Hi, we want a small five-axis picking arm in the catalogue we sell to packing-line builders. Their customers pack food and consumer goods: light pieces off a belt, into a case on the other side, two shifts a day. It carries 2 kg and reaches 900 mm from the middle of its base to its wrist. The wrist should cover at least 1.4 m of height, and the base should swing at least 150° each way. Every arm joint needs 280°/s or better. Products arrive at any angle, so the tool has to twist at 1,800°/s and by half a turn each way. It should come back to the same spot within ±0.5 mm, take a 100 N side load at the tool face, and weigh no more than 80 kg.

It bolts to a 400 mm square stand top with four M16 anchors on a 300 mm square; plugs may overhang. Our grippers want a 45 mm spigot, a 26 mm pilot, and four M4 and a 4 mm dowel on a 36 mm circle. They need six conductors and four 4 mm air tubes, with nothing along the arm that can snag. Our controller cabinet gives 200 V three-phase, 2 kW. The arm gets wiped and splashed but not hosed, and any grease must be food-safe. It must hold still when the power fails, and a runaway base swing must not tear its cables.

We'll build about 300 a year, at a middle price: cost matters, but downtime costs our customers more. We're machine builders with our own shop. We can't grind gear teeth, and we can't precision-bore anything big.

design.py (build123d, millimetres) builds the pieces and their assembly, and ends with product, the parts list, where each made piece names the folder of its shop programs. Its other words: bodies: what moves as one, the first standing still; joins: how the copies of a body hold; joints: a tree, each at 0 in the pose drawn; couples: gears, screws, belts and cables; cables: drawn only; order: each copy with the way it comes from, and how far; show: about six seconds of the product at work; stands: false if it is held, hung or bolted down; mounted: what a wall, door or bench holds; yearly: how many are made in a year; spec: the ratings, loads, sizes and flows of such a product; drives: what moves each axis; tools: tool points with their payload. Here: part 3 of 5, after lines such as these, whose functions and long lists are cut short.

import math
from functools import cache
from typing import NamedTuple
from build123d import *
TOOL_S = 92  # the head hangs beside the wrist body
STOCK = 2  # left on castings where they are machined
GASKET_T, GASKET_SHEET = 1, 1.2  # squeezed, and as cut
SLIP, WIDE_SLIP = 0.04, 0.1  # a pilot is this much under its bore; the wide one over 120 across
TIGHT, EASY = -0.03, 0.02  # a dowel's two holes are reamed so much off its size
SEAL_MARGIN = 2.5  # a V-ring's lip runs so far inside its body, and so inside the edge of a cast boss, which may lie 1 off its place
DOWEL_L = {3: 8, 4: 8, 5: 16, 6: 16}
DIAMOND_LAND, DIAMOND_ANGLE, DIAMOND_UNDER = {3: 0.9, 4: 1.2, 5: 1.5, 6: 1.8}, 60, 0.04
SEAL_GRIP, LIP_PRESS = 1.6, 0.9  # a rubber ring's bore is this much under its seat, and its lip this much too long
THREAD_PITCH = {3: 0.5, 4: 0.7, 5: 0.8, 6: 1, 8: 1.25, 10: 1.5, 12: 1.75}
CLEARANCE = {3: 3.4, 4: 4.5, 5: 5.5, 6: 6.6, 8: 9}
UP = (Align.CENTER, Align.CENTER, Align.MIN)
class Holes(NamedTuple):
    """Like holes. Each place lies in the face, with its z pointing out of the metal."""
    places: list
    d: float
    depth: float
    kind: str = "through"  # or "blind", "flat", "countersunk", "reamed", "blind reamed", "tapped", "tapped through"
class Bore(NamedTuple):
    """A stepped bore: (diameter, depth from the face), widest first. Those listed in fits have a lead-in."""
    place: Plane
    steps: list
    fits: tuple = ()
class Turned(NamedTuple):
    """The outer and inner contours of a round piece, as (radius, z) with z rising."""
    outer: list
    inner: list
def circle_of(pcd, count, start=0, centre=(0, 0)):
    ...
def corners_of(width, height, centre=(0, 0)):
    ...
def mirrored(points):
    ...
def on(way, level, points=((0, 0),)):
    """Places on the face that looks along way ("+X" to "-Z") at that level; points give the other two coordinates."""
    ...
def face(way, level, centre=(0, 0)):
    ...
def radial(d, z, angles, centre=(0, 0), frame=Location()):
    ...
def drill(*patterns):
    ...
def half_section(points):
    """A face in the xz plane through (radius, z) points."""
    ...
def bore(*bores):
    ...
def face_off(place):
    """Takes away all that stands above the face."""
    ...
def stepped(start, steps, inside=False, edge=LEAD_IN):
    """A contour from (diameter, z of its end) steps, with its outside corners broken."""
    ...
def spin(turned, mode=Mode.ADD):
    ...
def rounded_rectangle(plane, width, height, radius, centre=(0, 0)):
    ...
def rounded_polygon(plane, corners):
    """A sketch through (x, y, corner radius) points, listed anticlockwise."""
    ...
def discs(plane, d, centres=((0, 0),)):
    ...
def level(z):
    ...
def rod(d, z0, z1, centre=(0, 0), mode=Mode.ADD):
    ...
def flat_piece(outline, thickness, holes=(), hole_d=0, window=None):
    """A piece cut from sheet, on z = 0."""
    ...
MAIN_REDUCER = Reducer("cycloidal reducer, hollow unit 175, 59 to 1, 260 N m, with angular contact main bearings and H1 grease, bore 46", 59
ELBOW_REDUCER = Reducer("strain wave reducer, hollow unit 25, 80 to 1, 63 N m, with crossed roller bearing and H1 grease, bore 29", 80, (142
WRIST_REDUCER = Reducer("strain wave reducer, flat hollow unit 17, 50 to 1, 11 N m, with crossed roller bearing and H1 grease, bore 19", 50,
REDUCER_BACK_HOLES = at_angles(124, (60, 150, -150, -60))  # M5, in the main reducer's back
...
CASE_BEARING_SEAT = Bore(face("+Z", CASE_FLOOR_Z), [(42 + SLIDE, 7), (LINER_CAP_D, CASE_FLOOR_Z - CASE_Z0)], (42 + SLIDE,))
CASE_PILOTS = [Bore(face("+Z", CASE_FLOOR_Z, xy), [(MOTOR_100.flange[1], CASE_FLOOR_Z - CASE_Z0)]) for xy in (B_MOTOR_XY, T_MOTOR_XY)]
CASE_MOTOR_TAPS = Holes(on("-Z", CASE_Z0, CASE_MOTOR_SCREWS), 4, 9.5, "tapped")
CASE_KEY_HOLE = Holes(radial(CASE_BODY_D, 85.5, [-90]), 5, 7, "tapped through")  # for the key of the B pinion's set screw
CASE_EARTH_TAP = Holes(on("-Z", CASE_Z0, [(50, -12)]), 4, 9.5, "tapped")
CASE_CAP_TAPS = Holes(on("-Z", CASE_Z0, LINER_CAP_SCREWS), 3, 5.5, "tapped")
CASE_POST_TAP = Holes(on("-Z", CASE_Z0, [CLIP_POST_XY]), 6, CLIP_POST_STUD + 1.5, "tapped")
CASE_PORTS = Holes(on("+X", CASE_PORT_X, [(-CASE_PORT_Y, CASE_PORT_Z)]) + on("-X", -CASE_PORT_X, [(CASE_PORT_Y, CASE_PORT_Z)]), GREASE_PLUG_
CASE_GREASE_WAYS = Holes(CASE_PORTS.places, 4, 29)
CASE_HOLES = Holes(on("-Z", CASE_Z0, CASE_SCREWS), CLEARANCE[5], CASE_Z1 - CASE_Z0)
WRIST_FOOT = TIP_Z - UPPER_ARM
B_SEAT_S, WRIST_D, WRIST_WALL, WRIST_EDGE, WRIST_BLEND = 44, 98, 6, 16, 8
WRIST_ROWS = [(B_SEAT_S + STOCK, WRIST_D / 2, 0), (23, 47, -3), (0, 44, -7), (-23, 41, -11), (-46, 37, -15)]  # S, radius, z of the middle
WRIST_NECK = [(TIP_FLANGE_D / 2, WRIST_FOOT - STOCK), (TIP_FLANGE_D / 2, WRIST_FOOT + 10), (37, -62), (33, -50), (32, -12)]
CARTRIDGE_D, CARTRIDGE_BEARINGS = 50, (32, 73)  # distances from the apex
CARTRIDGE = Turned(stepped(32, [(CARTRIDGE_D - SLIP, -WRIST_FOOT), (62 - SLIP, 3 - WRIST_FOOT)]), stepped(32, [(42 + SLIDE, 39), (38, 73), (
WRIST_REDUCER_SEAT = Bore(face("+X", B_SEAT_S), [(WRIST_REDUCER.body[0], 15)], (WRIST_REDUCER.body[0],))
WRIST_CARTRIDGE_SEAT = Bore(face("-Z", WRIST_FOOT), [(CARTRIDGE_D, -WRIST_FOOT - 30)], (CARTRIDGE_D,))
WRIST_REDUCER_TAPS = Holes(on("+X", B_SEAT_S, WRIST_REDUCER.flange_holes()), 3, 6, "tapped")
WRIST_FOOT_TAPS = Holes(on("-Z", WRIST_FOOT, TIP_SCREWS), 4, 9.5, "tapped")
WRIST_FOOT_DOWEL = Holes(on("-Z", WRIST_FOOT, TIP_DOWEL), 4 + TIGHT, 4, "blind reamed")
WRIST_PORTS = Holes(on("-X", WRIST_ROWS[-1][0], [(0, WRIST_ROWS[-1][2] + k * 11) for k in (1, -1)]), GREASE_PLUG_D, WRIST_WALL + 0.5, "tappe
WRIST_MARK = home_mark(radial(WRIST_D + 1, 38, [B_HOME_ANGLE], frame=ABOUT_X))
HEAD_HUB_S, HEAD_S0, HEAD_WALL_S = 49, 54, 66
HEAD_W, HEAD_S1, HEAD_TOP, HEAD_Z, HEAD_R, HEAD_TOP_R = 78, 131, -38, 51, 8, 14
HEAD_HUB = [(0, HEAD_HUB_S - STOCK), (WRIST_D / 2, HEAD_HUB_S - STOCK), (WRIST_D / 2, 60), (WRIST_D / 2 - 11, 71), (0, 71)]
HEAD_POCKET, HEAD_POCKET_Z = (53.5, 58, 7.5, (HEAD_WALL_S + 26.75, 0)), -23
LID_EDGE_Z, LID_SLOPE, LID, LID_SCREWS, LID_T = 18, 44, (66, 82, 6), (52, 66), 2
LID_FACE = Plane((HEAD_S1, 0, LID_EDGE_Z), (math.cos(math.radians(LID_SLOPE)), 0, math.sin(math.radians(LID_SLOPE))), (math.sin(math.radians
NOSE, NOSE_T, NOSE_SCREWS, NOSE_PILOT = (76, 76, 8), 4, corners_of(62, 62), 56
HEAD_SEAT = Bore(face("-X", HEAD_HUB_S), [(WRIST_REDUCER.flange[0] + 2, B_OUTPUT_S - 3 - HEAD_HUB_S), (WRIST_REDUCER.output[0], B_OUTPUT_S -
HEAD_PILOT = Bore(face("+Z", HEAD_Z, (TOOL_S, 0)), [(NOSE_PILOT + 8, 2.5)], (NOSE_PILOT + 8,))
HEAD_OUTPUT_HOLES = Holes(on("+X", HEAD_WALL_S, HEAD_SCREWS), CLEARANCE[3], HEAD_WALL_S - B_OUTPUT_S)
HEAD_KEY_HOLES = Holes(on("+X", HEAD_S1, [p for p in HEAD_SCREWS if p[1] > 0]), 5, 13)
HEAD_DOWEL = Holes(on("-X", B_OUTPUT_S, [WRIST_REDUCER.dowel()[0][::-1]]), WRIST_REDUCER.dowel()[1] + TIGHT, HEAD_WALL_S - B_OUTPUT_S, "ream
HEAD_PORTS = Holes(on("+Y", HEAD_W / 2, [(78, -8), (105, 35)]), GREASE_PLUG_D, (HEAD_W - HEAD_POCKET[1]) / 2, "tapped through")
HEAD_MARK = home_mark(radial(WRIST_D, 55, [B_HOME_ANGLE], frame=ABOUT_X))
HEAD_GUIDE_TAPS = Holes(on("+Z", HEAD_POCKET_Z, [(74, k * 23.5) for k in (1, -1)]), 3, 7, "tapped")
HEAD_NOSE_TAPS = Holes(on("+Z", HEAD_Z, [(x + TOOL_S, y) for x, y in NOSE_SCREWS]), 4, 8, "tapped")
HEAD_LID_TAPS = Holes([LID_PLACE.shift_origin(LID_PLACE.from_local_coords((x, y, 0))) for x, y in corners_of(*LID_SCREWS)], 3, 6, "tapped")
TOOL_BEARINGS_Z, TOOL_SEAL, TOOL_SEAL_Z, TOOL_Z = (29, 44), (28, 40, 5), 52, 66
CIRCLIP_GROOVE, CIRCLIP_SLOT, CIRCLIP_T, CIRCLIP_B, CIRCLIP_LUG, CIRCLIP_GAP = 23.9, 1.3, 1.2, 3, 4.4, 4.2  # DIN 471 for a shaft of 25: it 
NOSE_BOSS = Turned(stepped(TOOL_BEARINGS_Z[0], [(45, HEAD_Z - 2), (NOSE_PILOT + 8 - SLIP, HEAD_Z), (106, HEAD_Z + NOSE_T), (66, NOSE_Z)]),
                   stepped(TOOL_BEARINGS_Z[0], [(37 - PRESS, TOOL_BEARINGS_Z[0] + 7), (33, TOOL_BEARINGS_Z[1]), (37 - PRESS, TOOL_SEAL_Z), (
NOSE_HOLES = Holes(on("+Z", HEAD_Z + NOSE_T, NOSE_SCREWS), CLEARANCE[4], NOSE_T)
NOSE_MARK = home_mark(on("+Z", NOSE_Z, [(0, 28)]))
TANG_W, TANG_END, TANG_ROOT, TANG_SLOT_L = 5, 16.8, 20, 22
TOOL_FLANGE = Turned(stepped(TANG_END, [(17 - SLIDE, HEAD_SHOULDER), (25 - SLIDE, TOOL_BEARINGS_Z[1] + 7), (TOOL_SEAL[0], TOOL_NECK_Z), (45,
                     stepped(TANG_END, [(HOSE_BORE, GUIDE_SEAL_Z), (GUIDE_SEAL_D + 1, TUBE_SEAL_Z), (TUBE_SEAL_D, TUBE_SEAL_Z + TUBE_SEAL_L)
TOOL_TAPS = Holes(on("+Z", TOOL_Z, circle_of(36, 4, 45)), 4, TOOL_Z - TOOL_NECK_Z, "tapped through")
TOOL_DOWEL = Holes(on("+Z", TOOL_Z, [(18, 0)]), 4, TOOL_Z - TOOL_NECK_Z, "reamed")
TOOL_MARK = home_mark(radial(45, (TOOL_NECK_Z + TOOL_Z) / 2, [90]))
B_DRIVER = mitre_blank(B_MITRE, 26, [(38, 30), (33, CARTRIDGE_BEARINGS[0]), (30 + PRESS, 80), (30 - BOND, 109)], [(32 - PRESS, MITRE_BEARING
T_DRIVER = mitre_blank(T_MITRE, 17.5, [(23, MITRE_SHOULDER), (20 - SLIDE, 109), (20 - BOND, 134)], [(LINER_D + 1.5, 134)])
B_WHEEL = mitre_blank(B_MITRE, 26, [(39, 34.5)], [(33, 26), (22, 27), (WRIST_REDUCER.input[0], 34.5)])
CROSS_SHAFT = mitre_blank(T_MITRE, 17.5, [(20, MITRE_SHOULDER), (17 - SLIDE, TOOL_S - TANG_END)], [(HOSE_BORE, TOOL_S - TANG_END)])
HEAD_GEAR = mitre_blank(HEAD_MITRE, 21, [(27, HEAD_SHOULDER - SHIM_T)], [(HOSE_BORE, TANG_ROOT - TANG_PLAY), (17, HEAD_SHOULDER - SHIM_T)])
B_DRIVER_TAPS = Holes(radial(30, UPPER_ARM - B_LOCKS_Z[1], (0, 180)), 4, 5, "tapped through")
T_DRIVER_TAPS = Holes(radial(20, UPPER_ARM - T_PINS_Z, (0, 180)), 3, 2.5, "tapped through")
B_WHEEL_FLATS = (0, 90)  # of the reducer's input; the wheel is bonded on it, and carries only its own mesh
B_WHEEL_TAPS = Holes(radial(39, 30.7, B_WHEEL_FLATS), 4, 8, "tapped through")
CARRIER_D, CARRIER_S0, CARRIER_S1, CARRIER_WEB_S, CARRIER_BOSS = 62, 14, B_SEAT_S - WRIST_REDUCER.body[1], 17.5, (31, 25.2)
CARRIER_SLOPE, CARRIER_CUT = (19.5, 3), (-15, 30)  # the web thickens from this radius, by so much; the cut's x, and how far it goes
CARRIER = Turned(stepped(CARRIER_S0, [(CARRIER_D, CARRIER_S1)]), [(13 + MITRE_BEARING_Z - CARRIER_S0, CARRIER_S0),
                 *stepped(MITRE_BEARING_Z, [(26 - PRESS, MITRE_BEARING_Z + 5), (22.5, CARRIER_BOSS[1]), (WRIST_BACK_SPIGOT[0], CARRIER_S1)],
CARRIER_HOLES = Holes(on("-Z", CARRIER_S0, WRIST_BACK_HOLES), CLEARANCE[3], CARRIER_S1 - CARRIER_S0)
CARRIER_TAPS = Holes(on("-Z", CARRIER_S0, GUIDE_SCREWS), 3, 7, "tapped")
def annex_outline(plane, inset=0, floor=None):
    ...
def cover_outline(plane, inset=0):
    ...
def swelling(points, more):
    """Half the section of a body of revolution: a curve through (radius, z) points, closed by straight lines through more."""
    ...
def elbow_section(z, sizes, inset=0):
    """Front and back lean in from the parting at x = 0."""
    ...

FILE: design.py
@cache
def wrist_body():
    with BuildPart() as body:
        loft([discs(Plane((s, 0, z), (0, 0, 1), (1, 0, 0)), 2 * r) for s, r, z in WRIST_ROWS])
        fillet(body.faces().sort_by(Axis.X)[0].edges(), WRIST_EDGE)
        (r, foot), neck = WRIST_NECK[0], WRIST_NECK[1:]
        revolve(swelling(neck, [(0, neck[-1][1]), (0, foot), (r, foot)]), Axis.Z)
        fillet(body.edges(Select.NEW), WRIST_BLEND)
    return body.part


@cache
def wrist_room():
    with BuildPart() as room:
        (s0, r0, z0), (s1, r1, z1) = WRIST_ROWS[1], WRIST_ROWS[-1]
        loft([discs(face("+X", s0 + WRIST_WALL + 1, (0, z0)), 2 * (r0 - WRIST_WALL)), discs(face("+X", s1 + WRIST_WALL, (0, z1)), 2 * (r1 - WRIST_WALL))])
        fillet(room.faces().sort_by(Axis.X)[0].edges(), WRIST_EDGE - WRIST_WALL)
        rod(CARTRIDGE_D + 12, WRIST_FOOT, -CARTRIDGE_BEARINGS[0], mode=Mode.SUBTRACT)
        extrude(discs(face("+X", 20), WRIST_REDUCER.body[0] - 5), B_SEAT_S + STOCK - 20)
        rod(CARTRIDGE_D - 5, WRIST_FOOT - STOCK, 0)
    return room.part


def make_wrist_body():
    with BuildPart() as body:
        add(wrist_body())
        add(wrist_room(), mode=Mode.SUBTRACT)
        extrude(discs(face("+X", B_SEAT_S), WRIST_D + 4), 5, mode=Mode.SUBTRACT)
        face_off(face("-Z", WRIST_FOOT))
        bore(WRIST_REDUCER_SEAT, WRIST_CARTRIDGE_SEAT)
        drill(WRIST_REDUCER_TAPS, WRIST_FOOT_TAPS, WRIST_FOOT_DOWEL, WRIST_PORTS, WRIST_MARK)
    return body.part


@cache
def head_body():
    """A box whose walls lean in from the parting at y = 0, and a round hub."""
    half, nose, slope = HEAD_W / 2, HEAD_Z + STOCK + 0.5, math.tan(math.radians(1))
    lean = half * slope
    with BuildPart() as body:
        profile = [(-half, HEAD_TOP + lean, HEAD_TOP_R), (0, HEAD_TOP, 0), (half, HEAD_TOP + lean, HEAD_TOP_R), (half, nose - lean, 0), (0, nose, 0), (-half, nose - lean, 0)]
        extrude(rounded_polygon(face("+X", HEAD_S0), profile), HEAD_S1 - HEAD_S0)
        for s, outward in ((HEAD_S0, -1), (HEAD_S1, 1)):
            for side in (1, -1):
                face_off(Plane((s, 0, 0), z_dir=(outward, side * slope, 0)))
        face_off(LID_FACE.offset(STOCK))
        fillet([side.edges().sort_by(Axis.X)[-1] for side in body.faces().filter_by(Axis.Y)], HEAD_R)
        revolve(face("+X", 0) * half_section(HEAD_HUB), Axis.X)
    return body.part


@cache
def head_room():
    (length, width, radius, centre), floor = HEAD_POCKET, HEAD_POCKET_Z + STOCK
    with BuildPart() as room:
        extrude(rounded_rectangle(level(floor), length - 2 * STOCK, width - 2 * STOCK, radius, centre), HEAD_Z + STOCK + 0.5 - floor)
        face_off(LID_FACE.offset(STOCK))
        extrude(discs(face("+X", HEAD_HUB_S - STOCK), HEAD_SEAT.steps[0][0] - 5), HEAD_SEAT.steps[0][1])
        extrude(discs(face("+X", HEAD_HUB_S), 18), HEAD_WALL_S + 5 - HEAD_HUB_S)
    return room.part


def make_wrist_head():
    with BuildPart() as head:
        add(head_body())
        for place in (face("-X", HEAD_HUB_S), face("+Z", HEAD_Z), LID_FACE):
            face_off(place)
        extrude(rounded_rectangle(level(HEAD_POCKET_Z), *HEAD_POCKET), HEAD_Z - HEAD_POCKET_Z, mode=Mode.SUBTRACT)
        bore(HEAD_SEAT, HEAD_PILOT)
        drill(HEAD_OUTPUT_HOLES, HEAD_KEY_HOLES, HEAD_DOWEL, HEAD_NOSE_TAPS, HEAD_LID_TAPS, HEAD_GUIDE_TAPS, HEAD_PORTS, HEAD_MARK)
    return head.part


# ================================================================ gears, pulleys, shafts
def involute(angle):
    return math.tan(angle) - angle


def gap_angle(radius, module, teeth, backlash):
    """Half the angle of a tooth gap at that radius."""
    pitch, pressure = module * teeth / 2, math.radians(PRESSURE_ANGLE)
    at_radius = math.acos(min(pitch * math.cos(pressure) / radius, 1))
    return math.pi / (2 * teeth) + backlash / (4 * pitch) - involute(pressure) + involute(at_radius)


def cut_spur_teeth(gear):
    """A tooth stands on +x."""
    pitch = gear.module * gear.teeth / 2
    root, tip = pitch - 1.25 * gear.module, pitch + 1.2 * gear.module
    start = max(root, pitch * math.cos(math.radians(PRESSURE_ANGLE)))
    flank = lambda r, way: (r * math.cos(a := gap_angle(r, gear.module, gear.teeth, gear.backlash)), way * r * math.sin(a))
    with BuildSketch() as gap:
        with BuildLine():
            for way in (1, -1):
                ThreePointArc(flank(start, way), flank(pitch, way), flank(tip, way))
            Line(flank(tip, 1), flank(tip, -1))
            Polyline(flank(start, 1), *([flank(root, 1), flank(root, -1)] if root < start else []), flank(start, -1))
        make_face()
    gaps = [Pos(0, 0, gear.z0) * Rot(0, 0, (k + 0.5) * 360 / gear.teeth) * gap.face() for k in range(gear.teeth)]
    extrude(gaps, gear.z1 - gear.z0, (0, 0, 1), mode=Mode.SUBTRACT)


def mitre_gap(gear, points=5):
    """One flank of a tooth gap at the heel, from root to tip: (across, height over the pitch cone)."""
    teeth, m = gear.teeth * math.sqrt(2), gear.module
    flank = []
    for k in range(points):
        r = gear.heel() + (-0.6 + 1.9 * (k / (points - 1)) ** 1.5) * m
        angle = gap_angle(r, m, teeth, gear.backlash)
        flank.append((r * math.sin(angle), r * math.cos(angle) - gear.heel()))
    return [(min(flank[0][0] - 0.15, 1.1), -1.25 * m), *flank]


def mitre_point(gear, across, height, share):
    """A point of that flank, at a share of the heel's distance from the apex; the gap lies on +x."""
    return Vector((gear.heel() + height) / math.sqrt(2), across, (gear.heel() - height) / math.sqrt(2)) * share


def cut_mitre_teeth(gear):
    sections = []
    for share in (0.92 - gear.width / gear.heel(), 1.06):
        left, right = ([mitre_point(gear, way * u, h, share) for u, h in mitre_gap(gear, 7)] for way in (1, -1))
        with BuildLine(mode=Mode.PRIVATE) as section:
            Polyline(right[1], right[0], left[0], left[1])
            Spline(*left[1:])
            Line(left[-1], right[-1])
            Spline(*right[:0:-1])
        sections.append(section.wire())
    gap = Solid.make_loft(sections, ruled=True)
    add([Rot(0, 0, k * 360 / gear.teeth) * gap for k in range(gear.teeth)], mode=Mode.SUBTRACT)


def keyway_depth(motor_or_d):
    """From the axis to the floor of a hub's keyway."""
    d, key = motor_or_d
    return d / 2 + key / 2 - 0.2


def cut_hub_keyway(d, key, z0, z1):
    with Locations((0, 0, z0)):
        Box(keyway_depth((d, key)), key, z1 - z0, align=(Align.MIN, Align.CENTER, Align.MIN), mode=Mode.SUBTRACT)


def key_floor(d, key):
    return keyway_depth((d, key)) - 0.2 - key


def cut_shaft_keyway(d, key, z):
    with BuildSketch(Plane((key_floor(d, key), 0, z), (0, 0, 1), (1, 0, 0))) as slot:
        SlotOverall(KEY_L, key)
    extrude(slot.sketch, key, mode=Mode.SUBTRACT)


def turned_piece(blank, *holes, spur=None, mitre=None):
    with BuildPart() as piece:
        spin(blank)
        drill(*holes)
        if spur:
            cut_spur_teeth(spur)
        if mitre:
            cut_mitre_teeth(mitre)
    return piece.part


def make_s_gear():
    return turned_piece(S_GEAR_BLANK, S_GEAR_HOLES, spur=S_GEAR)


def make_s_pinion():
    with BuildPart() as pinion:
        spin(S_PINION_BLANK)
        cut_hub_keyway(MOTOR_750.shaft[0], MOTOR_750.shaft[2], S_PINION.z0, S_PINION_BLANK.outer[-1][1])
        drill(S_PINION_TAP)
        cut_spur_teeth(S_PINION)
    return pinion.part


def make_b_gear():
    return turned_piece(B_GEAR_BLANK, B_GEAR_TAPS, spur=B_GEAR)


def make_b_pinion():
    return turned_piece(B_PINION_BLANK, B_PINION_TAP, spur=B_PINION)


def cross_slots(plane, length, width, angles):
    with BuildSketch(plane) as slots:
        for angle in angles:
            SlotOverall(length, width, rotation=angle)
    return slots.sketch


def t_gear_slot(plane):
    return cross_slots(plane, T_GEAR.tip(), T_TANG_W, [0])


def head_gear_slots(plane):
    return cross_slots(plane, TANG_SLOT_L, TANG_W, (0, 90))


def shaft_tangs(plane):
    return cross_slots(plane, 2 * TANG_SLOT_L, TANG_W - SLIP, (0, 90))


def cut_tangs(tangs, z0, z1):
    """Leaves of a hollow shaft's end only what the sketch covers."""
    extrude(discs(level(z0), 30) - tangs(level(z0)), z1 - z0, mode=Mode.SUBTRACT)


def make_t_gear():
    with BuildPart() as gear:
        spin(T_GEAR_BLANK)
        extrude(t_gear_slot(level(T_GEAR_Z0)), T_TANG_L + TANG_PLAY, mode=Mode.SUBTRACT)
        cut_spur_teeth(T_GEAR)
    return gear.part


def make_t_pinion():
    return turned_piece(T_PINION_BLANK, T_PINION_TAP, spur=T_PINION)


def make_b_bevel_pinion():
    return turned_piece(B_DRIVER, B_DRIVER_TAPS, mitre=B_MITRE)


def make_b_bevel_wheel():
    return turned_piece(B_WHEEL, B_WHEEL_TAPS, mitre=B_MITRE)


def make_t_bevel_pinion():
    return turned_piece(T_DRIVER, T_DRIVER_TAPS, mitre=T_MITRE)


def make_cross_shaft():
    with BuildPart() as shaft:
        spin(CROSS_SHAFT)
        cut_tangs(shaft_tangs, TOOL_S - TANG_ROOT, TOOL_S - TANG_END)
        cut_mitre_teeth(T_MITRE)
    return shaft.part


def make_head_bevel_gear():
    with BuildPart() as gear:
        spin(HEAD_GEAR)
        extrude(head_gear_slots(Plane.XY), TANG_ROOT, mode=Mode.SUBTRACT)
        cut_mitre_teeth(HEAD_MITRE)
    return gear.part


def make_cross_bearing_carrier():
    (slope_r, rise), (cut_x, cut_s), (boss_d, boss_s), rim = CARRIER_SLOPE, CARRIER_CUT, CARRIER_BOSS, WRIST_BACK_SPIGOT[0] / 2
    with BuildPart() as carrier:
        spin(CARRIER)
        wheel_room = [(rim, boss_s), (rim, CARRIER_WEB_S), (slope_r, CARRIER_WEB_S), (slope_r - rise, CARRIER_WEB_S + rise), (boss_d / 2, CARRIER_WEB_S + rise), (boss_d / 2, boss_s)]
        revolve(half_section(wheel_room), Axis.Z, mode=Mode.SUBTRACT)
        with Locations((cut_x, 0, 0)):
            Box(CARRIER_D, CARRIER_D, cut_s, align=(Align.MAX, Align.CENTER, Align.MIN), mode=Mode.SUBTRACT)
        drill(CARRIER_HOLES, CARRIER_TAPS)
    return carrier.part


def tube_holes(tube, z, angle, d):
    return Holes(radial(tube[0], z, (angle, angle + 180)), d, 2.5)


B_MESH, T_MESH = -90, 90 + 180 / T_GEAR.teeth  # a tooth of one wheel stands in a gap of the other
B_TUBE_LOCKS = [tube_holes(B_TUBE, B_LOCKS_Z[0], B_MESH, LOCK_HOLE_D), tube_holes(B_TUBE, B_LOCKS_Z[1], 0, B_DRIVER_TAPS.d + 0.2)]
T_TUBE_PINS = tube_holes(T_TUBE, T_PINS_Z, -T_MESH, T_DRIVER_TAPS.d + 0.2)


def drawn_tube(d, bore_d, z0, z1):
    rod(d, z0, z1)
    rod(bore_d, z0, z1, mode=Mode.SUBTRACT)


def make_b_tube():
    with BuildPart() as tube:
        drawn_tube(*B_TUBE)
        drill(*B_TUBE_LOCKS)
    return tube.part


def tube_tangs(plane):
    return cross_slots(plane, T_GEAR.tip(), T_TANG_W - SLIP, [0])


def make_t_tube():
    with BuildPart() as tube:
        drawn_tube(*T_TUBE)
        cut_tangs(tube_tangs, T_TUBE[2], T_TUBE[2] + T_TANG_L)
        drill(T_TUBE_PINS)
    return tube.part


def make_hose_liner():
    with BuildPart() as liner:
        drawn_tube(LINER_D, LINER_BORE, LINER_Z0, LINER_Z1)
    return liner.part


def pulley_d(teeth):
    return round(teeth * BELT_PITCH / math.pi - 2 * BELT_LAND, 2)


def cut_belt_grooves(teeth, z0, z1):
    with BuildSketch(level(z0)) as grooves:
        with PolarLocations(pulley_d(teeth) / 2, teeth):
            SlotOverall(2 * GROOVE_DEPTH, GROOVE_W)
    extrude(grooves.sketch, z1 - z0, mode=Mode.SUBTRACT)


def pulley_blank(teeth, reducer, length, bore_d):
    return Turned(stepped(-PULLEY_PILOT, [(pulley_d(teeth), length)], edge=0.3), stepped(-PULLEY_PILOT, [(reducer.input[0], 0), (bore_d, length)], True, 0.3))


L_PULLEY, U_PULLEY = pulley_blank(L_BELT.first, MAIN_REDUCER, L_PULLEY_L, MAIN_REDUCER.bore), pulley_blank(ARM_BELT.second, ELBOW_REDUCER, U_PULLEY_L, 26)
L_PULLEY_HOLES = Holes(on("+Z", L_PULLEY_L, MAIN_REDUCER.input_holes()), CLEARANCE[4], L_PULLEY_L)
U_PULLEY_HOLES = Holes(on("+Z", U_PULLEY_L, ELBOW_REDUCER.input_holes()), CLEARANCE[3], U_PULLEY_L)


def reducer_pulley(blank, teeth, holes):
    with BuildPart() as pulley:
        spin(blank)
        drill(holes)
        cut_belt_grooves(teeth, -PULLEY_PILOT, blank.outer[-1][1])
    return pulley.part


def make_l_reducer_pulley():
    return reducer_pulley(L_PULLEY, L_BELT.first, L_PULLEY_HOLES)


def make_u_reducer_pulley():
    return reducer_pulley(U_PULLEY, ARM_BELT.second, U_PULLEY_HOLES)


def make_jack_shaft():
    with BuildPart() as shaft:
        spin(JACK_SHAFT)
        for s in JACK_KEYS_S:
            cut_shaft_keyway(JACK_D, 6, s)
    return shaft.part


def make_jack_housing():
    return turned_piece(JACK_HOUSING, JACK_HOUSING_HOLES, JACK_HOUSING_COUNTERBORES)


def make_cable_sleeve():
    return turned_piece(SLEEVE, SLEEVE_HOLES)


def make_trunnion():
    return turned_piece(TRUNNION, TRUNNION_HOLES, TRUNNION_TAPS)


def make_pinion_cartridge():
    return turned_piece(CARTRIDGE)


def make_tool_flange():
    with BuildPart() as flange:
        spin(TOOL_FLANGE)
        z0, z1 = TOOL_BEARINGS_Z[0] - CIRCLIP_SLOT, TOOL_BEARINGS_Z[0]
        revolve(half_section([(CIRCLIP_GROOVE / 2, z0), (15, z0), (15, z1), (CIRCLIP_GROOVE / 2, z1)]), Axis.Z, mode=Mode.SUBTRACT)
        cut_tangs(shaft_tangs, TANG_END, TANG_ROOT)
        drill(TOOL_TAPS, TOOL_DOWEL, TOOL_MARK)
    return flange.part


def make_nose_plate():
    with BuildPart() as nose:
        spin(NOSE_BOSS)
        extrude(rounded_rectangle(Plane.XY, *NOSE), TOOL_Z, mode=Mode.INTERSECT)
        drill(NOSE_HOLES, NOSE_MARK)
    return nose.part


def guide_elbow(d, legs, mode=Mode.ADD):
    """The corner is the origin, and the legs lie on -x and +z. The bend swells on its outer side."""
    sections = []
    for angle in range(0, 91, 15):
        swell = GUIDE_BELLY * math.sin(math.radians(2 * angle)) ** 2
        sections.append(discs(Plane(Pos(-GUIDE_R, 0, GUIDE_R) * Rot(0, angle, 0) * Pos(GUIDE_R + swell / 2, 0)), d + swell))
    loft(sections, mode=mode)
    for section, leg, heading in zip((sections[-1], sections[0]), legs, ((-1, 0, 0), (0, 0, 1))):
        if leg > GUIDE_R:
            extrude(section, leg - GUIDE_R, heading, mode=mode)


def guide_mouth(place):
    revolve(place * half_section([(0, 0), (GUIDE_BORE / 2 + 0.3, 0), (GUIDE_BORE / 2 - 0.1, -2), (0, -2)]), Axis(place.origin, place.z_dir), mode=Mode.SUBTRACT)


WRIST_GUIDE_HOLES = Holes(on("-Z", GUIDE_BRIDGE_S[0], GUIDE_SCREWS), CLEARANCE[3], CARRIER_S0 - GUIDE_BRIDGE_S[0])
HEAD_GUIDE_HOLES = Holes(on("+Z", HEAD_POCKET_Z + GUIDE_FOOT_T, [(p.origin.X - TOOL_S, p.origin.Y) for p in HEAD_GUIDE_TAPS.places]), CLEARANCE[3], GUIDE_FOOT_T)


def make_wrist_hose_guide():
    with BuildPart() as guide:
        guide_elbow(GUIDE_D, WRIST_GUIDE_LEGS)
        with BuildSketch(level(GUIDE_BRIDGE_S[0])):
            SlotCenterPoint((0, 0), GUIDE_SCREWS[0], GUIDE_BRIDGE)
        extrude(amount=GUIDE_BRIDGE_S[1] - GUIDE_BRIDGE_S[0])
        extrude(discs(level(GUIDE_BRIDGE_S[1]), GUIDE_BRIDGE, GUIDE_SCREWS), CARRIER_S0 - GUIDE_BRIDGE_S[1])
        guide_elbow(GUIDE_BORE, WRIST_GUIDE_LEGS, Mode.SUBTRACT)
        guide_mouth(face("-X", -WRIST_GUIDE_LEGS[0]))
        guide_mouth(face("+Z", WRIST_GUIDE_LEGS[1]))
        drill(WRIST_GUIDE_HOLES)
    return guide.part


def make_head_hose_guide():
    (socket_floor, mouth), (groove_d, groove_floor, groove_top), legs = GUIDE_SOCKET, GUIDE_GROOVE, (0, HEAD_GUIDE_LEG)
    screws_xy = [(p.origin.X, p.origin.Y) for p in HEAD_GUIDE_HOLES.places]
    with BuildPart() as guide:
        guide_elbow(GUIDE_D, legs)
        extrude(discs(face("-X", -socket_floor), GUIDE_SOCKET_D), mouth - socket_floor)
        with Locations((GUIDE_BEAM[2], 0)):
            Box(GUIDE_BEAM[0], 2 * screws_xy[0][1], GUIDE_BEAM[1])
        for x, y in screws_xy:
            extrude(rounded_rectangle(level(HEAD_POCKET_Z), *GUIDE_STAND[:2], 1, (GUIDE_STAND[2], y)), GUIDE_BEAM[1] / 2 - HEAD_POCKET_Z)
            with BuildSketch(level(HEAD_POCKET_Z)):
                SlotCenterPoint(((x + GUIDE_STAND[2]) / 2, y), (x, y), GUIDE_STAND[1])
            extrude(amount=GUIDE_FOOT_T)
        guide_elbow(GUIDE_BORE, legs, Mode.SUBTRACT)
        guide_mouth(face("+Z", HEAD_GUIDE_LEG))
        bore(Bore(face("-X", -GUIDE_R), [(GUIDE_SOCKET_D + 1, GUIDE_R - mouth), (GUIDE_D + 0.3, GUIDE_R - socket_floor - 1)]))
        extrude(discs(face("-X", -groove_floor), groove_d), groove_top - groove_floor, mode=Mode.SUBTRACT)
        drill(HEAD_GUIDE_HOLES)
    return guide.part


LINER_CAP_HOLES = Holes(on("-Z", CASE_Z0 - LINER_CAP_EAR[1], LINER_CAP_SCREWS), CLEARANCE[3], LINER_CAP_EAR[1])


def make_liner_cap():
    (back, floor), (ear_w, ear_t), throat = LINER_CAP_FLOOR, LINER_CAP_EAR, LINER_BORE / 2 - 0.3
    with BuildPart() as liner_cap:
        spin(Turned(stepped(LINER_MOUTH_Z, [(LINER_D + 9, back), (LINER_CAP_D - 0.2, CASE_Z0 + 0.8)], edge=0.3),
                    [(throat, LINER_MOUTH_Z), (throat, LINER_Z0 - 1), *stepped(LINER_Z0 - 1, [(LINER_D + 0.2, floor), (LINER_CAP_BORE, CASE_Z0 + 0.8)], True)[1:]]))
        fillet(liner_cap.edges().group_by(Axis.Z)[0].sort_by(SortBy.RADIUS)[0], 4)
        with BuildSketch(level(CASE_Z0)):
            SlotCenterPoint((0, 0), LINER_CAP_SCREWS[0], ear_w)
            Circle(LINER_CAP_BORE / 2 + 1, mode=Mode.SUBTRACT)
        extrude(amount=-ear_t)
        drill(LINER_CAP_HOLES)
    return liner_cap.part

def cable_jaw(z0, z1):
    """A ring with half of each cable's way. The ways are bell-mouthed toward the middle, where the cables rise."""
    rod(JAW_D, z0, z1)
    rod(JAW_BORE, max(z0, JAW_Z0 + JAW_TRAY_T), z1, mode=Mode.SUBTRACT)
    for d, angle, aside in JAW_WAYS:
        place, r = Plane(Rot(0, 0, angle) * face("+X", 0, (aside, WELL_Z)).location), (d - JAW_NIP) / 2
        way_section = [(0, JAW_BORE / 2 - 2), (r + 0.6, JAW_BORE / 2 - 2), (r, JAW_BORE / 2 + 3), (r, JAW_D / 2), (0, JAW_D / 2)]
        revolve(place * half_section(way_section), Axis(place.origin, place.z_dir), mode=Mode.SUBTRACT)
    with Locations((SIGNAL_LANE_X, 0, WELL_Z)):
        Box(POWER_X - SIGNAL_LANE_X, JAW_D / 2, JAW_GAP, align=(Align.MIN, Align.MIN, Align.CENTER), mode=Mode.SUBTRACT)
    drill(JAW_HOLES)


def make_upper_cable_jaw():
    with BuildPart() as jaw:
        cable_jaw(WELL_Z, PLATE_T)
        extrude(discs(level(WELL_Z), JAW_POCKET_D, MAIN_REDUCER.output_holes()), PLATE_T - WELL_Z, mode=Mode.SUBTRACT)
    return jaw.part


def make_lower_cable_jaw():
    """Its tray keeps the bends off the well's floor, and drains."""
    with BuildPart() as jaw:
        cable_jaw(JAW_Z0, WELL_Z)
        drill(Holes(on("-Z", JAW_Z0, [(0, -26)]), 8, JAW_TRAY_T))
    return jaw.part


# ================================================================ gear cases
def lobes(plane, circles, blend):
    """Circles (diameter, centre) that run into one outline."""
    with BuildSketch(plane) as sketch:
        for d, centre in circles:
            with Locations(centre):
                Circle(d / 2)
        on_rims = lambda v: sum(abs(math.dist((v.X, v.Y), centre) - d / 2) < 1e-4 for d, centre in circles)
        fillet([v for v in sketch.vertices() if on_rims(v) > 1], blend)
    return sketch.sketch


def s_case_outline(plane):
    return lobes(plane, [(S_CASE_D, (0, 0)), (S_CASE_LOBE_D, (S_CENTRES, 0))], 20)


def s_case_pocket(plane):
    return lobes(plane, [(S_GEAR.tip() + 5, (0, 0)), (S_PINION.tip() + 4.5, (S_CENTRES, 0))], 6)


def make_s_gear_case():
    with BuildPart() as case:
        extrude(s_case_outline(level(S_BACK_Z)), S_CASE_Z - S_BACK_Z)
        extrude(s_case_outline(level(S_BACK_Z)) - discs(level(S_BACK_Z), S_CASE_D), S_LOBE_Z - S_BACK_Z, mode=Mode.SUBTRACT)  # clear of the cast sill
        rod(REDUCER_BACK_PILOT - SLIP, S_BACK_Z - 1.5, S_BACK_Z)
        extrude(s_case_pocket(level(S_CASE_FLOOR_Z)), S_CASE_Z - S_CASE_FLOOR_Z, mode=Mode.SUBTRACT)
        bore(S_CASE_HOLE)
        drill(S_CASE_HOLES, S_CASE_DOWELS, S_CASE_INLET, S_CASE_LEVEL)
    return case.part


def s_motor_boss(plane):
    return rounded_rectangle(plane, MOTOR_750.square, MOTOR_750.square, 8, (S_CENTRES, 0))


def s_lid_outline(plane):
    with BuildSketch(plane) as sketch:
        Circle(S_CASE_D / 2)
        add(s_motor_boss(Plane.XY))
        fillet([v for v in sketch.vertices() if abs(abs(v.Y) - MOTOR_750.square / 2) < 1e-4 and abs(math.hypot(v.X, v.Y) - S_CASE_D / 2) < 1e-4], 12)
    return sketch.sketch


def make_s_gear_lid():
    with BuildPart() as lid:
        extrude(s_lid_outline(level(S_CASE_Z)), S_LID_Z - S_CASE_Z)
        extrude(s_motor_boss(level(S_LID_Z)), S_MOTOR_Z - S_LID_Z)
        bore(S_LID_PILOT, S_LID_SEAL_SEAT, S_LID_RELIEF)
        drill(S_LID_HOLES, S_LID_DOWELS, S_LID_TAPS)
    return lid.part


def wrist_case_pocket(plane):
    return lobes(plane, [(T_GEAR.tip() + 4, (0, 0)), (33, B_MOTOR_XY), (33, T_MOTOR_XY)], 4)


def wrist_case_notches(plane):
    with BuildSketch(plane) as sketch:
        with Locations(*[(k * (CASE_PORT_X + CASE_NOTCH / 2), -k * (CASE_NOTCH_Y + CASE_NOTCH / 2)) for k in (1, -1)]):
            RectangleRounded(CASE_NOTCH, CASE_NOTCH, CASE_NOTCH_R)
    return sketch.sketch


WRIST_CASE = Turned(stepped(CASE_Z0, [(CASE_BODY_D, ROOT_Z - ROOT_LIP), (CASE_D - WIDE_SLIP, CASE_Z1)]), [])


def make_wrist_gear_case():
    with BuildPart() as case:
        spin(WRIST_CASE)
        extrude(wrist_case_pocket(level(CASE_FLOOR_Z)), CASE_Z1 - CASE_FLOOR_Z, mode=Mode.SUBTRACT)
        with Locations(*[(k * (CASE_FLATS / 2 + 5), 0, CASE_Z0) for k in (1, -1)]):
            Box(10, CASE_D, ROOT_Z - ROOT_LIP - CASE_Z0, align=UP, mode=Mode.SUBTRACT)
        extrude(wrist_case_notches(level(CASE_Z0)), ROOT_Z - ROOT_LIP - CASE_Z0, mode=Mode.SUBTRACT)
        bore(CASE_BEARING_SEAT, *CASE_PILOTS)
        drill(CASE_MOTOR_TAPS, CASE_CAP_TAPS, CASE_EARTH_TAP, CASE_POST_TAP, CASE_HOLES, CASE_KEY_HOLE, CASE_PORTS, CASE_GREASE_WAYS)
    return case.part


# ================================================================ sheet pieces and gaskets, each on z = 0
def cap(sizes, thickness, window=False):
    d, pcd, opening = sizes
    return flat_piece(discs(Plane.XY, d), thickness, circle_of(pcd, 6), CLEARANCE[4], discs(Plane.XY, opening) if window else None)


def make_shoulder_cap():
    return cap(SHOULDER_CAP, CAP_T)


def make_elbow_cap():
    return cap(ELBOW_CAP, CAP_T)


def make_drive_cap():
    return cap(DRIVE_CAP, CAP_T)


def make_shoulder_cap_gasket():
    return cap(SHOULDER_CAP, GASKET_SHEET, True)


def make_elbow_cap_gasket():
    return cap(ELBOW_CAP, GASKET_SHEET, True)


def make_drive_cap_gasket():
    return cap(DRIVE_CAP, GASKET_SHEET, True)


def make_hatch():
    return flat_piece(rounded_rectangle(Plane.XY, *HATCH), CAP_T, corners_of(*HATCH_SCREWS), CLEARANCE[4])


def make_hatch_gasket():
    return flat_piece(rounded_rectangle(Plane.XY, *HATCH), GASKET_SHEET, corners_of(*HATCH_SCREWS), CLEARANCE[4], rounded_rectangle(Plane.XY, *HATCH_WINDOW))


def make_cover_gasket():
    return flat_piece(cover_outline(Plane.XY, 0.3), GASKET_SHEET, COVER_SCREWS, CLEARANCE[5], rounded_rectangle(Plane.XY, *OPENING))


def make_housing_gasket():
    with BuildSketch() as window:
        add(annex_outline(Plane.XY, ANNEX_WALL, TURRET_FLOOR_Y))
        add(discs(Plane.XY, 16, ANNEX_SCREWS), mode=Mode.SUBTRACT)
    return flat_piece(annex_outline(Plane.XY, END_INSET - 1), GASKET_SHEET, ANNEX_SCREWS, CLEARANCE[6], window.sketch)


def make_tail_gasket():
    with BuildSketch() as window:
        add(elbow_section(0, TAIL_SECTION, ELBOW_WALL))
        with Locations(*[(x + math.copysign(6, x), y + math.copysign(6, y)) for x, y in TAIL_SCREWS]):
            RectangleRounded(24, 24, 6, mode=Mode.SUBTRACT)
    return flat_piece(elbow_section(0, TAIL_SECTION), GASKET_SHEET, TAIL_SCREWS, CLEARANCE[6], window.sketch)


def make_head_lid():
    return flat_piece(rounded_rectangle(Plane.XY, *LID), LID_T, corners_of(*LID_SCREWS), CLEARANCE[3])


def make_head_lid_gasket():
    return flat_piece(rounded_rectangle(Plane.XY, *LID), GASKET_SHEET, corners_of(*LID_SCREWS), CLEARANCE[3])


POWER_TAPS = Holes(on("-Z", 0, corners_of(POWER_PITCH, POWER_PITCH, BOX_MIDDLE)), 3, PANEL_T, "tapped through")


def make_connector_plate():
    """Its outer face is z = 0."""
    with BuildPart() as plate:
        add(flat_piece(rounded_rectangle(Plane.XY, BOX_W, BOX_Z - PLATE_T - 0.4, 2, BOX_MIDDLE), PANEL_T, BOX_SCREWS, CLEARANCE[4], discs(Plane.XY, SOCKET_D + 0.3, SOCKETS)))
        rod(POWER_CUT_OUT, 0, PANEL_T, BOX_MIDDLE, Mode.SUBTRACT)
        drill(POWER_TAPS)
    return plate.part


POWER_SPACER_HOLES = Holes(on("+Z", POWER_SPACER_L, corners_of(POWER_PITCH, POWER_PITCH)), CLEARANCE[3], POWER_SPACER_L)
POWER_SPACER_BORE = Bore(face("+Z", POWER_SPACER_L), [(POWER_CUT_OUT, POWER_SPACER_L)])


def make_socket_spacer():
    with BuildPart() as spacer:
        extrude(rounded_rectangle(Plane.XY, *POWER_SPACER), POWER_SPACER_L)
        bore(POWER_SPACER_BORE)
        drill(POWER_SPACER_HOLES)
    return spacer.part


def motor_plate_taps(motor):
    return Holes(on("+Z", MOTOR_PLATE_T, motor.holes()), motor.flange[3], MOTOR_PLATE_T, "tapped through")


def motor_plate(sizes, slots, motor):
    """It slides in its slots to tension the belt."""
    with BuildPart() as plate:
        with BuildSketch():
            RectangleRounded(*sizes)
            Circle(motor.flange[1] / 2 + 0.15, mode=Mode.SUBTRACT)
            with Locations(*corners_of(*slots)):
                SlotCenterToCenter(SLOT_L, CLEARANCE[6], rotation=90, mode=Mode.SUBTRACT)
        extrude(amount=MOTOR_PLATE_T)
        drill(motor_plate_taps(motor))
    return plate.part


def make_l_motor_plate():
    return motor_plate(L_PLATE, L_SLOTS, MOTOR_750)


def make_u_motor_plate():
    return motor_plate(U_PLATE, U_SLOTS, MOTOR_400)


def make_outer_bearing_clamp():
    outside, inside, thickness, _ = OUTER_CLAMP
    with BuildPart() as clamp:
        add(flat_piece(discs(Plane.XY, outside), thickness, window=discs(Plane.XY, inside)))
        drill(OUTER_CLAMP_HOLES)
    return clamp.part


def make_inner_bearing_clamp():
    return turned_piece(INNER_CLAMP_BLANK, INNER_CLAMP_HOLES)


def clamp_window(plane, oversize=0):
    """The opening of the saddle and of the trunk bracket; its floor lies on y = 0."""
    half, top = CLAMP_WINDOW[0] / 2 + oversize, CLAMP_WINDOW[1] + oversize
    return rounded_polygon(plane, [(-half, -oversize, 0), (half, -oversize, 0), (half, top, CLAMP_WINDOW[2] + oversize), (-half, top, CLAMP_WINDOW[2] + oversize)])


def make_trunk_bracket():
    low, x, y = TRUNK_SCREWS_Y[0] - 7 - TRUNK_FLOOR_Y, RISER_X - TRUNK_X, HARNESS_PLUG_Y - TRUNK_FLOOR_Y
    with BuildPart() as bracket:
        with BuildSketch():
            add(clamp_window(Plane.XY, 4))
            add(rounded_rectangle(Plane.XY, 14, -low, 3, (0, low / 2)))
            add(rounded_rectangle(Plane.XY, HARNESS_NECK_D + 10, 30, 2, (x, y - 7)))
            add(clamp_window(Plane.XY), mode=Mode.SUBTRACT)
            SlotCenterPoint((x, y + 10), (x, y), HARNESS_NECK_D + 0.4, mode=Mode.SUBTRACT)
        extrude(amount=BRACKET_T)
        drill(Holes(on("+Z", BRACKET_T, [(0, y - TRUNK_FLOOR_Y) for y in TRUNK_SCREWS_Y]), CLEARANCE[5], BRACKET_T))
    return bracket.part


def make_clamp_liner():
    """Slit, so that it opens over the harness. Its seat squeezes it onto the cables."""
    with BuildPart() as piece:
        with BuildSketch():
            add(clamp_window(Plane.XY, 0.5))
            with Locations((0, LINER_MIDDLE)):
                SlotOverall(*HARNESS_SECTION, mode=Mode.SUBTRACT)
                Rectangle(1, CLAMP_WINDOW[1], align=(Align.CENTER, Align.MAX), mode=Mode.SUBTRACT)
        extrude(amount=LINER_T)
    return piece.part


def louvre_rows(count, drop):
    return [(0, (k - (count - 1) / 2) * LOUVRE_PITCH - drop) for k in range(count)]


def louvre_hood():
    length, width, height = LOUVRE
    with BuildPart() as hood:
        with BuildSketch(Plane.YZ):
            Polygon((-width / 2, 0), (width / 2, 0), (-width / 2, height), align=None)
        extrude(amount=length / 2, both=True)
        with BuildSketch(Plane.XZ):
            Polygon((-length / 2, 0), (length / 2, 0), (length / 2 - height, height), (height - length / 2, height), align=None)
        extrude(amount=width, both=True, mode=Mode.INTERSECT)
    return hood.part


GRILLE_HOLES, VENT_HOLES = corners_of(*GRILLE_SCREWS) + GRILLE_SIDE_SCREWS, corners_of(*VENT_SCREWS) + corners_of(FAN_PITCH, FAN_PITCH)  # the small plate carries its fan


def louvre_plate(sizes, holes, count, drop):
    """The louvres open downward."""
    with BuildPart() as plate:
        extrude(rounded_rectangle(Plane.XY, *sizes), LOUVRE_T)
        drill(Holes(on("+Z", LOUVRE_T, holes), CLEARANCE[4], LOUVRE_T))
        hood = louvre_hood()
        add([Pos(x, y, LOUVRE_T) * hood for x, y in louvre_rows(count, drop)])
        add([Pos(x, y, 0) * hood for x, y in louvre_rows(count, drop)], mode=Mode.SUBTRACT)
    return plate.part


def make_large_louvre_plate():
    return louvre_plate(GRILLE, GRILLE_HOLES, GRILLE_LOUVRES, GRILLE_DROP)


def make_small_louvre_plate():
    return louvre_plate(VENT, VENT_HOLES, VENT_LOUVRES, 0)


def make_encoder_board():
    with BuildPart() as board:
        extrude(rounded_rectangle(Plane.XY, BOARD_W, BOARD_H, BOARD_R), BOARD_T)
        drill(Holes(on("+Z", BOARD_T, BOARD_HOLES), 3.2, BOARD_T), CELL_PEGS)
    return board.part


def make_board_box():
    width, height, radius = BOARD_BOX
    with BuildPart() as box:
        extrude(rounded_rectangle(Plane.XY, *BOARD_BOX), BOARD_BOX_H)
        extrude(rounded_rectangle(level(BOARD_BOX_FLOOR), width - 2 * BOARD_BOX_WALL, height - 2 * BOARD_BOX_WALL, radius - BOARD_BOX_WALL), BOARD_BOX_H, mode=Mode.SUBTRACT)
        drill(Holes(on("+Z", BOARD_BOX_FLOOR, BOARD_HOLES), CLEARANCE[3], BOARD_BOX_FLOOR))
    return box.part


def board_cover(thickness, play):
    """play."""
    with BuildPart() as cover:
        with BuildSketch():
            RectangleRounded(*BOARD_BOX)
            if play:
                add(discs(Plane.XY, LAMP_WINDOW_D, [LAMP_XY]), mode=Mode.SUBTRACT)
            for plug, (x, y) in BOARD_PLUGS.items():
                with Locations((x, y)):
                    if plug in BOARD_LEADS:
                        Circle((BOARD_LEADS[plug] + play) / 2, mode=Mode.SUBTRACT)
                    elif play:
                        SlotCenterToCenter(FAN_WIRE_PITCH, FAN_WIRE_D + play, mode=Mode.SUBTRACT)
                    else:
                        add(discs(Plane.XY, FAN_WIRE_D, mirrored([(FAN_WIRE_PITCH / 2, 0)])), mode=Mode.SUBTRACT)
        extrude(amount=thickness)
        drill(Holes(on("+Z", thickness, BOARD_HOLES), CLEARANCE[3], thickness))
    return cover.part


def make_board_gasket():
    return board_cover(BOARD_GASKET_SHEET, 0)


def make_board_lid():
    return board_cover(CAP_T, 1.5)


# ================================================================ bought pieces
def reducer_threads(unit):
    """The tapped holes in the housing, the output and the input shaft."""
    size = unit.output[4]
    back_holes, back_size, back_depth = {MAIN_REDUCER: (REDUCER_BACK_HOLES, 5, 12), ELBOW_REDUCER: ([], 4, 0), WRIST_REDUCER: (WRIST_BACK_HOLES, 3, 6)}[unit]
    return (
        Holes(on("-Z", -unit.body[1], back_holes), back_size, back_depth),
        Holes(on("+Z", unit.output[1], unit.output_holes()), size, 2 * size),
        Holes(on("-Z", -unit.input[1], unit.input_holes() if unit.input[2] else []), unit.input[3], 5.5 + (unit is MAIN_REDUCER)),
    )


def make_reducer_housing(unit):
    (flange_d, flange_t, _, _, size), (body_d, depth), (output_d, height, *_) = unit.flange, unit.body, unit.output
    with BuildPart() as housing:
        outer = stepped(-depth, [(body_d - SLIP, 0), (flange_d, flange_t), (body_d, height - 4)])
        spin(Turned(outer, stepped(-depth, [(unit.bore + 7, 2), (output_d + 0.6, height - 4)], True, 0.2)))
        drill(Holes(on("+Z", flange_t, unit.flange_holes()), CLEARANCE[size], flange_t))
        if unit is MAIN_REDUCER:
            rod(REDUCER_BACK_PILOT, -depth, 2 - depth, mode=Mode.SUBTRACT)
        if unit is WRIST_REDUCER:
            outside, inside, height = WRIST_BACK_SPIGOT
            drawn_tube(outside - SLIP, inside, -depth - height, -depth)
        if unit is not ELBOW_REDUCER:
            drill(reducer_threads(unit)[0])
    return housing.part


def make_reducer_output(unit):
    output_d, height, *_ = unit.output
    blank = Turned(stepped(2.2, [(output_d - SLIP, height)]), stepped(2.2, [(unit.bore + 7, height - 3), (unit.bore + 2, height)], True, 0.2))
    xy, d = unit.dowel()
    return turned_piece(blank, reducer_threads(unit)[1], Holes(on("+Z", height, [xy]), d + EASY, DOWEL_L[d] / 2 + 1))


def make_reducer_input(unit):
    end_d, depth, pcd, _ = unit.input
    top, tube = unit.output[1] - 3.2, unit.bore + 6.8
    blank = Turned(stepped(-depth, [(end_d - SLIP / 2, -unit.body[1] - 0.2), (tube, top)], edge=0.2), stepped(-depth, [(unit.bore, top)], True, 0.2))
    with BuildPart() as shaft:
        spin(blank)
        if pcd:
            drill(reducer_threads(unit)[2])
        else:
            with Locations(*[Rot(0, 0, angle) * Pos(end_d / 2 - SHAFT_FLAT, 0, -depth) for angle in B_WHEEL_FLATS]):
                Box(2, end_d, 7, align=(Align.MIN, Align.CENTER, Align.MIN), mode=Mode.SUBTRACT)
    return shaft.part


def motor_section(motor, z):
    """The square body, hollowed at its corners for the screws."""
    with BuildSketch(level(z)) as section:
        Rectangle(motor.square, motor.square)
        with Locations(*motor.holes()):
            Circle(motor.flange[3] + 0.4, mode=Mode.SUBTRACT)
        Circle(motor.flange[2] / 2, mode=Mode.INTERSECT)
    return section.sketch


def motor_levels(motor):
    """Where the gear head, the stator, the brake and the encoder end."""
    return [-sum(motor.lengths[:k + 1]) for k in range(4)]


def motor_socket(motor, part):
    """The mouth of the power socket (on the stator, 1) or of the encoder's (3). Both look backward."""
    z = motor_levels(motor)[part]
    return Vector(0, motor.square / 2 + 5, z + 2) if part == 1 else Vector(0, 0, z)


def make_motor_stator(motor):
    (thickness, pilot, pcd, size), (head, stator, _, _) = motor.flange, motor_levels(motor)
    with BuildPart() as case:
        with BuildSketch():
            Rectangle(motor.square, motor.square)
            Circle(pcd / 2 + size + 0.5, mode=Mode.INTERSECT)
        extrude(amount=-thickness)
        rod(pilot - SLIP, 0, 2.5)
        if head:
            rod(motor.square - 4, head, -thickness)
        extrude(motor_section(motor, stator), min(head, -thickness) - stator)
        with Locations(motor_socket(motor, 1) - Vector(0, 0.5, 0)):
            Box(16, 11, 20, align=UP)
        rod(motor.square * 0.55, stator, head - 12, mode=Mode.SUBTRACT)
        rod(motor.shaft[0] + 1.1, head - 12, 2.5, mode=Mode.SUBTRACT)
        drill(Holes(on("+Z", 0, motor.holes()), CLEARANCE[size], thickness))
    return case.part


def make_motor_rotor(motor):
    (d, length, key), (head, stator, brake, _) = motor.shaft, motor_levels(motor)
    with BuildPart() as rotor:
        spin(Turned(stepped(brake, [(d, stator + 0.2), (motor.square * 0.55 - 1, head - 12.2), (d + 1, 2), (d, length)], edge=0.3), []))
        if key:
            cut_shaft_keyway(d, key, length - KEY_BACK)
        else:
            with Locations((d / 2 - SHAFT_FLAT, 0, 8)):
                Box(d, d, length, align=(Align.MIN, Align.CENTER, Align.MIN), mode=Mode.SUBTRACT)
    return rotor.part


def make_motor_brake(motor):
    _, stator, brake, _ = motor_levels(motor)
    with BuildPart() as unit:
        extrude(motor_section(motor, brake), stator - brake)
        rod(motor.shaft[0] + 0.1, brake, stator, mode=Mode.SUBTRACT)
    return unit.part


def make_motor_encoder(motor):
    _, _, brake, end = motor_levels(motor)
    with BuildPart() as unit:
        spin(Turned(stepped(end + 6, [(min(motor.square - 4, 60), brake)], edge=2), []))
        rod(motor.shaft[0] + 4, brake - 8, brake, mode=Mode.SUBTRACT)
        with Locations((0, 0, end)):
            Box(14, 10, 6, align=UP)
    return unit.part


def make_bearing_ring(size, outer):
    d, outside, width = BEARING_SIZES[size]
    land = (outside - d) / 3.4
    if not outer:
        return turned_piece(Turned(stepped(0, [(d + land, width)], edge=0.1), stepped(0, [(d, width)], True, 0.3)))
    shields = stepped(0, [(outside - land, 0.3), (d + land + 0.1, width - 0.3), (outside - land, width)], True, 0.05)
    return turned_piece(Turned(stepped(0, [(outside, width)], edge=0.3), shields))


def make_roller_ring(outer):
    d, outside, width = CROSSED_ROLLER
    inner_d, outer_d = (ROLLER_PCD + 0.1, outside) if outer else (d, ROLLER_PCD - 0.1)
    return turned_piece(Turned(stepped(0, [(outer_d, width)], edge=0.6), stepped(0, [(inner_d, width)], True, 0.6)))


def make_v_ring(d, outside, gap, margin=SEAL_MARGIN, grip=SEAL_GRIP):
    """Its body grips the shaft at z = 0; its lip runs on the face at z = gap."""
    r, rim, lip, waist, height = (d - grip) / 2, outside / 2, outside / 2 - margin, gap * 0.55, gap + LIP_PRESS
    with BuildPart() as ring:
        revolve(half_section([(r, 0), (rim, 0), (rim, waist), (r + min(2.5, (lip - r) / 2), waist + 0.3), (lip, height - 1), (lip, height), (lip - 1.5, height), (r, waist + 1.6)]), Axis.Z)
    return ring.part


def make_shaft_seal(d, outside, width):
    section = [(outside / 2, 0), (outside / 2, width), (d / 2 + 1, width), (d / 2 - SEAL_GRIP / 8, 2), (d / 2 - SEAL_GRIP / 8, 1), (d / 2 + 2, 1), (d / 2 + 2, width - 1.5), (outside / 2 - 1.5, width - 1.5), (outside / 2 - 1.5, 0)]
    with BuildPart() as seal:
        revolve(half_section(section), Axis.Z)
    return seal.part


def make_bush(d, bore_d, length):
    with BuildPart() as bush:
        rod(d, 0, length)
        rod(bore_d, 0, length, mode=Mode.SUBTRACT)
    return bush.part


def stock_pulley_tap(d, key):
    return Holes(radial(d + 14, PULLEY_HUB_L / 2, [0]), 4, d / 2 + 7 - keyway_depth((d, key)))


def make_stock_pulley(teeth, d, key):
    """The hub's end is z = 0."""
    with BuildPart() as pulley:
        rod(pulley_d(teeth), PULLEY_HUB_L, PULLEY_L)
        cut_belt_grooves(teeth, PULLEY_HUB_L, PULLEY_L)
        rod(d + 6, 0, 1)
        rod(d + 14, 1, PULLEY_HUB_L)
        for z in (PULLEY_HUB_L, PULLEY_L - 1.5):
            rod(round(pulley_d(teeth)) + 5, z, z + 1.5)
        rod(d, 0, PULLEY_L, mode=Mode.SUBTRACT)
        cut_hub_keyway(d, key, 0, PULLEY_L)
        drill(stock_pulley_tap(d, key))
    return pulley.part


def make_belt(belt):
    tooth = [(-1.4, -BELT_LAND), (-0.7, -BELT_LAND - 1.8), (0.7, -BELT_LAND - 1.8), (1.4, -BELT_LAND)]
    pitch, wheels = belt.pitch(), belt.wheels()
    inside = belt.points([(belt.shift + k * pitch + along, out + 0.03) for k in range(belt.teeth) for along, out in tooth])
    with BuildPart() as piece:
        with BuildLine() as back:
            for wheel, following in zip(wheels, wheels[1:] + wheels[:1]):
                _, _, arrives, leaves = wheel
                ThreePointArc(*[on_wheel(wheel, angle, BELT_BACK) for angle in (arrives, (arrives + leaves) / 2, leaves)])
                Line(on_wheel(wheel, leaves, BELT_BACK), on_wheel(following, following[2], BELT_BACK))
        extrude(Pos(0, 0, -BELT_W / 2) * Face(back.wire(), [Wire.make_polygon(inside)]), BELT_W, (0, 0, 1))
    return piece.part


def make_key(size):
    with BuildPart() as key:
        with BuildSketch(Plane((0, 0, 0), (0, 0, 1), (1, 0, 0))):
            SlotOverall(KEY_L, size)
        extrude(amount=size)
    return key.part


def make_idler_hub():
    """Its screw stands off the roller's axis: a key in the socket turns it, and so sets the belt's tension."""
    with BuildPart() as hub:
        rod(IDLER_HUB_D, 0, IDLER_HUB_L)
        rod(CLEARANCE[6], 0, IDLER_HUB_L, (-IDLER_THROW, 0), Mode.SUBTRACT)
        hexagon_socket(5, IDLER_HUB_L, 5, (IDLER_THROW + 1, 0))
    return hub.part


def make_idler_roller():
    return make_bush(IDLER_D, IDLER_HUB_D + 0.1, IDLER_L)


def hexagon(plane, across, centre=(0, 0)):
    with BuildSketch(plane) as sketch:
        with Locations(centre):
            RegularPolygon(across / 2, 6, major_radius=False)
    return sketch.sketch


def hexagon_socket(across, z, depth, centre=(0, 0)):
    extrude(hexagon(level(z), across, centre), -depth, mode=Mode.SUBTRACT)


SCREW_HEADS = {3: (5.5, 2.5), 4: (7, 3), 5: (8.5, 4), 6: (10, 5), 8: (13, 6)}  # ISO 4762: diameter and key


@cache
def make_screw(d, length, standard):
    head, key = SCREW_HEADS[d]
    with BuildPart() as screw:
        if standard == "ISO7380":
            with BuildSketch(Plane.XZ):
                with BuildLine():
                    dome = RadiusArc((0.4 * d, 0.55 * d), (0.95 * d, 0.1 * d), d)
                    Polyline(dome @ 1, (0.95 * d, 0), (d / 2, 0), (d / 2, 0.4 - length), (d / 2 - 0.4, -length), (0, -length), (0, 0.55 * d), dome @ 0)
                make_face()
            revolve(axis=Axis.Z)
            hexagon_socket(key - 0.5, 0.55 * d, 0.33 * d)
        elif standard == "ISO10642":
            spin(Turned(stepped(-length, [(d, 0)], edge=0.1 * d)[:2] + [(d / 2, -0.62 * d), (1.12 * d, 0)], []))
            hexagon_socket(key - 0.5 * (d - 3), 0, 0.38 * d)
        else:
            spin(Turned(stepped(-length, [(d, 0)], edge=0.1 * d)[:2] + [(d / 2, 0), (head / 2, 0), (head / 2, 0.9 * d), (head / 2 - 0.1 * d, d)], []))
            hexagon_socket(key, d, 0.55 * d)
    return screw.part


@cache
def make_set_screw(d, length, cone):
    with BuildPart() as screw:
        outline = stepped(-length, [(d, 0)], edge=0.12 * d)
        tip = LOCK_HOLE_D / 2 - LOCK_TIP
        spin(Turned([(tip, -length), (d / 2, d / 2 - tip - length), *outline[2:]] if cone else outline, []))
        hexagon_socket(d / 2, 0, min(0.5 * d, length / 2))
    return screw.part


def make_dowel(d):
    return turned_piece(Turned(stepped(0, [(d, DOWEL_L[d])], edge=0.1 * d), []))


def make_diamond_pin(d):
    """The round half is pressed in. The upper half bears on +y and -y, and is relieved along x."""
    r, half = (d - DIAMOND_UNDER) / 2, DIAMOND_LAND[d] / 2
    shoulder, slope = math.sqrt(r * r - half * half), math.tan(math.radians(DIAMOND_ANGLE / 2))
    with BuildSketch(level(DOWEL_L[d] / 2)) as head:
        Polygon((half + shoulder * slope, 0), (0, shoulder + half / slope), (-half - shoulder * slope, 0), (0, -shoulder - half / slope), align=None)
        Circle(r, mode=Mode.INTERSECT)
    with BuildPart() as pin:
        add(make_dowel(d))
        extrude(discs(level(DOWEL_L[d] / 2), 2 * d) - head.sketch, DOWEL_L[d] / 2, mode=Mode.SUBTRACT)
    return pin.part


def post_thread(d, length):
    return Holes(on("+Z", length), d, 2 * d)


def make_post(d, length, stud):
    """A hexagon standoff on z = 0, with its stud below."""
    across, pitch = SCREW_HEADS[d][0], THREAD_PITCH[d]
    with BuildPart() as post:
        rod(1.18 * across, 0, length)
        chamfer(post.edges().filter_by(GeomType.CIRCLE), 0.08 * across)
        extrude(hexagon(Plane.XY.rotated((0, 0, 30)), across), length, mode=Mode.INTERSECT)
        drill(post_thread(d, length))
        rod(d - 1.3 * pitch, -1.5 * pitch, 0)
        rod(d, -stud, -1.5 * pitch)
        chamfer(post.edges().group_by(Axis.Z)[0], 0.6 * pitch)
    return post.part

def make_clip_band():
    """The harness runs along y over the origin, and the screw stands on +x."""
    loop, bend, upper = CLIP_HEIGHT - CLIP_T / 2, CLIP_BEND + CLIP_T / 2, CLIP_GRIP - CLIP_T / 2
    fall = math.degrees(math.asin((CLIP_HEIGHT - upper - bend) / (loop + bend)))
    bend_x = (loop + bend) * math.cos(math.radians(fall))
    with BuildPart() as band:
        with BuildLine(Plane.XZ) as path:
            Line((CLIP_END, CLIP_T / 2), (0, CLIP_T / 2))
            CenterArc((0, CLIP_HEIGHT), loop, -90, -270 - fall)
            CenterArc((bend_x, upper + bend), bend, 180 - fall, 90 + fall)
            Line((bend_x, upper), (CLIP_END, upper))
        with BuildSketch(Plane((CLIP_END, 0, CLIP_T / 2), (0, 1, 0), (-1, 0, 0))):
            Rectangle(CLIP_W, CLIP_T)
        sweep(path=path.line)
        drill(Holes(on("+Z", CLIP_GRIP, [(CLIP_REACH, 0)]), 6.4, CLIP_GRIP))
        fillet(band.edges().filter_by(Axis.Z).group_by(Axis.X)[-1], 0.4 * CLIP_W)
    return band.part
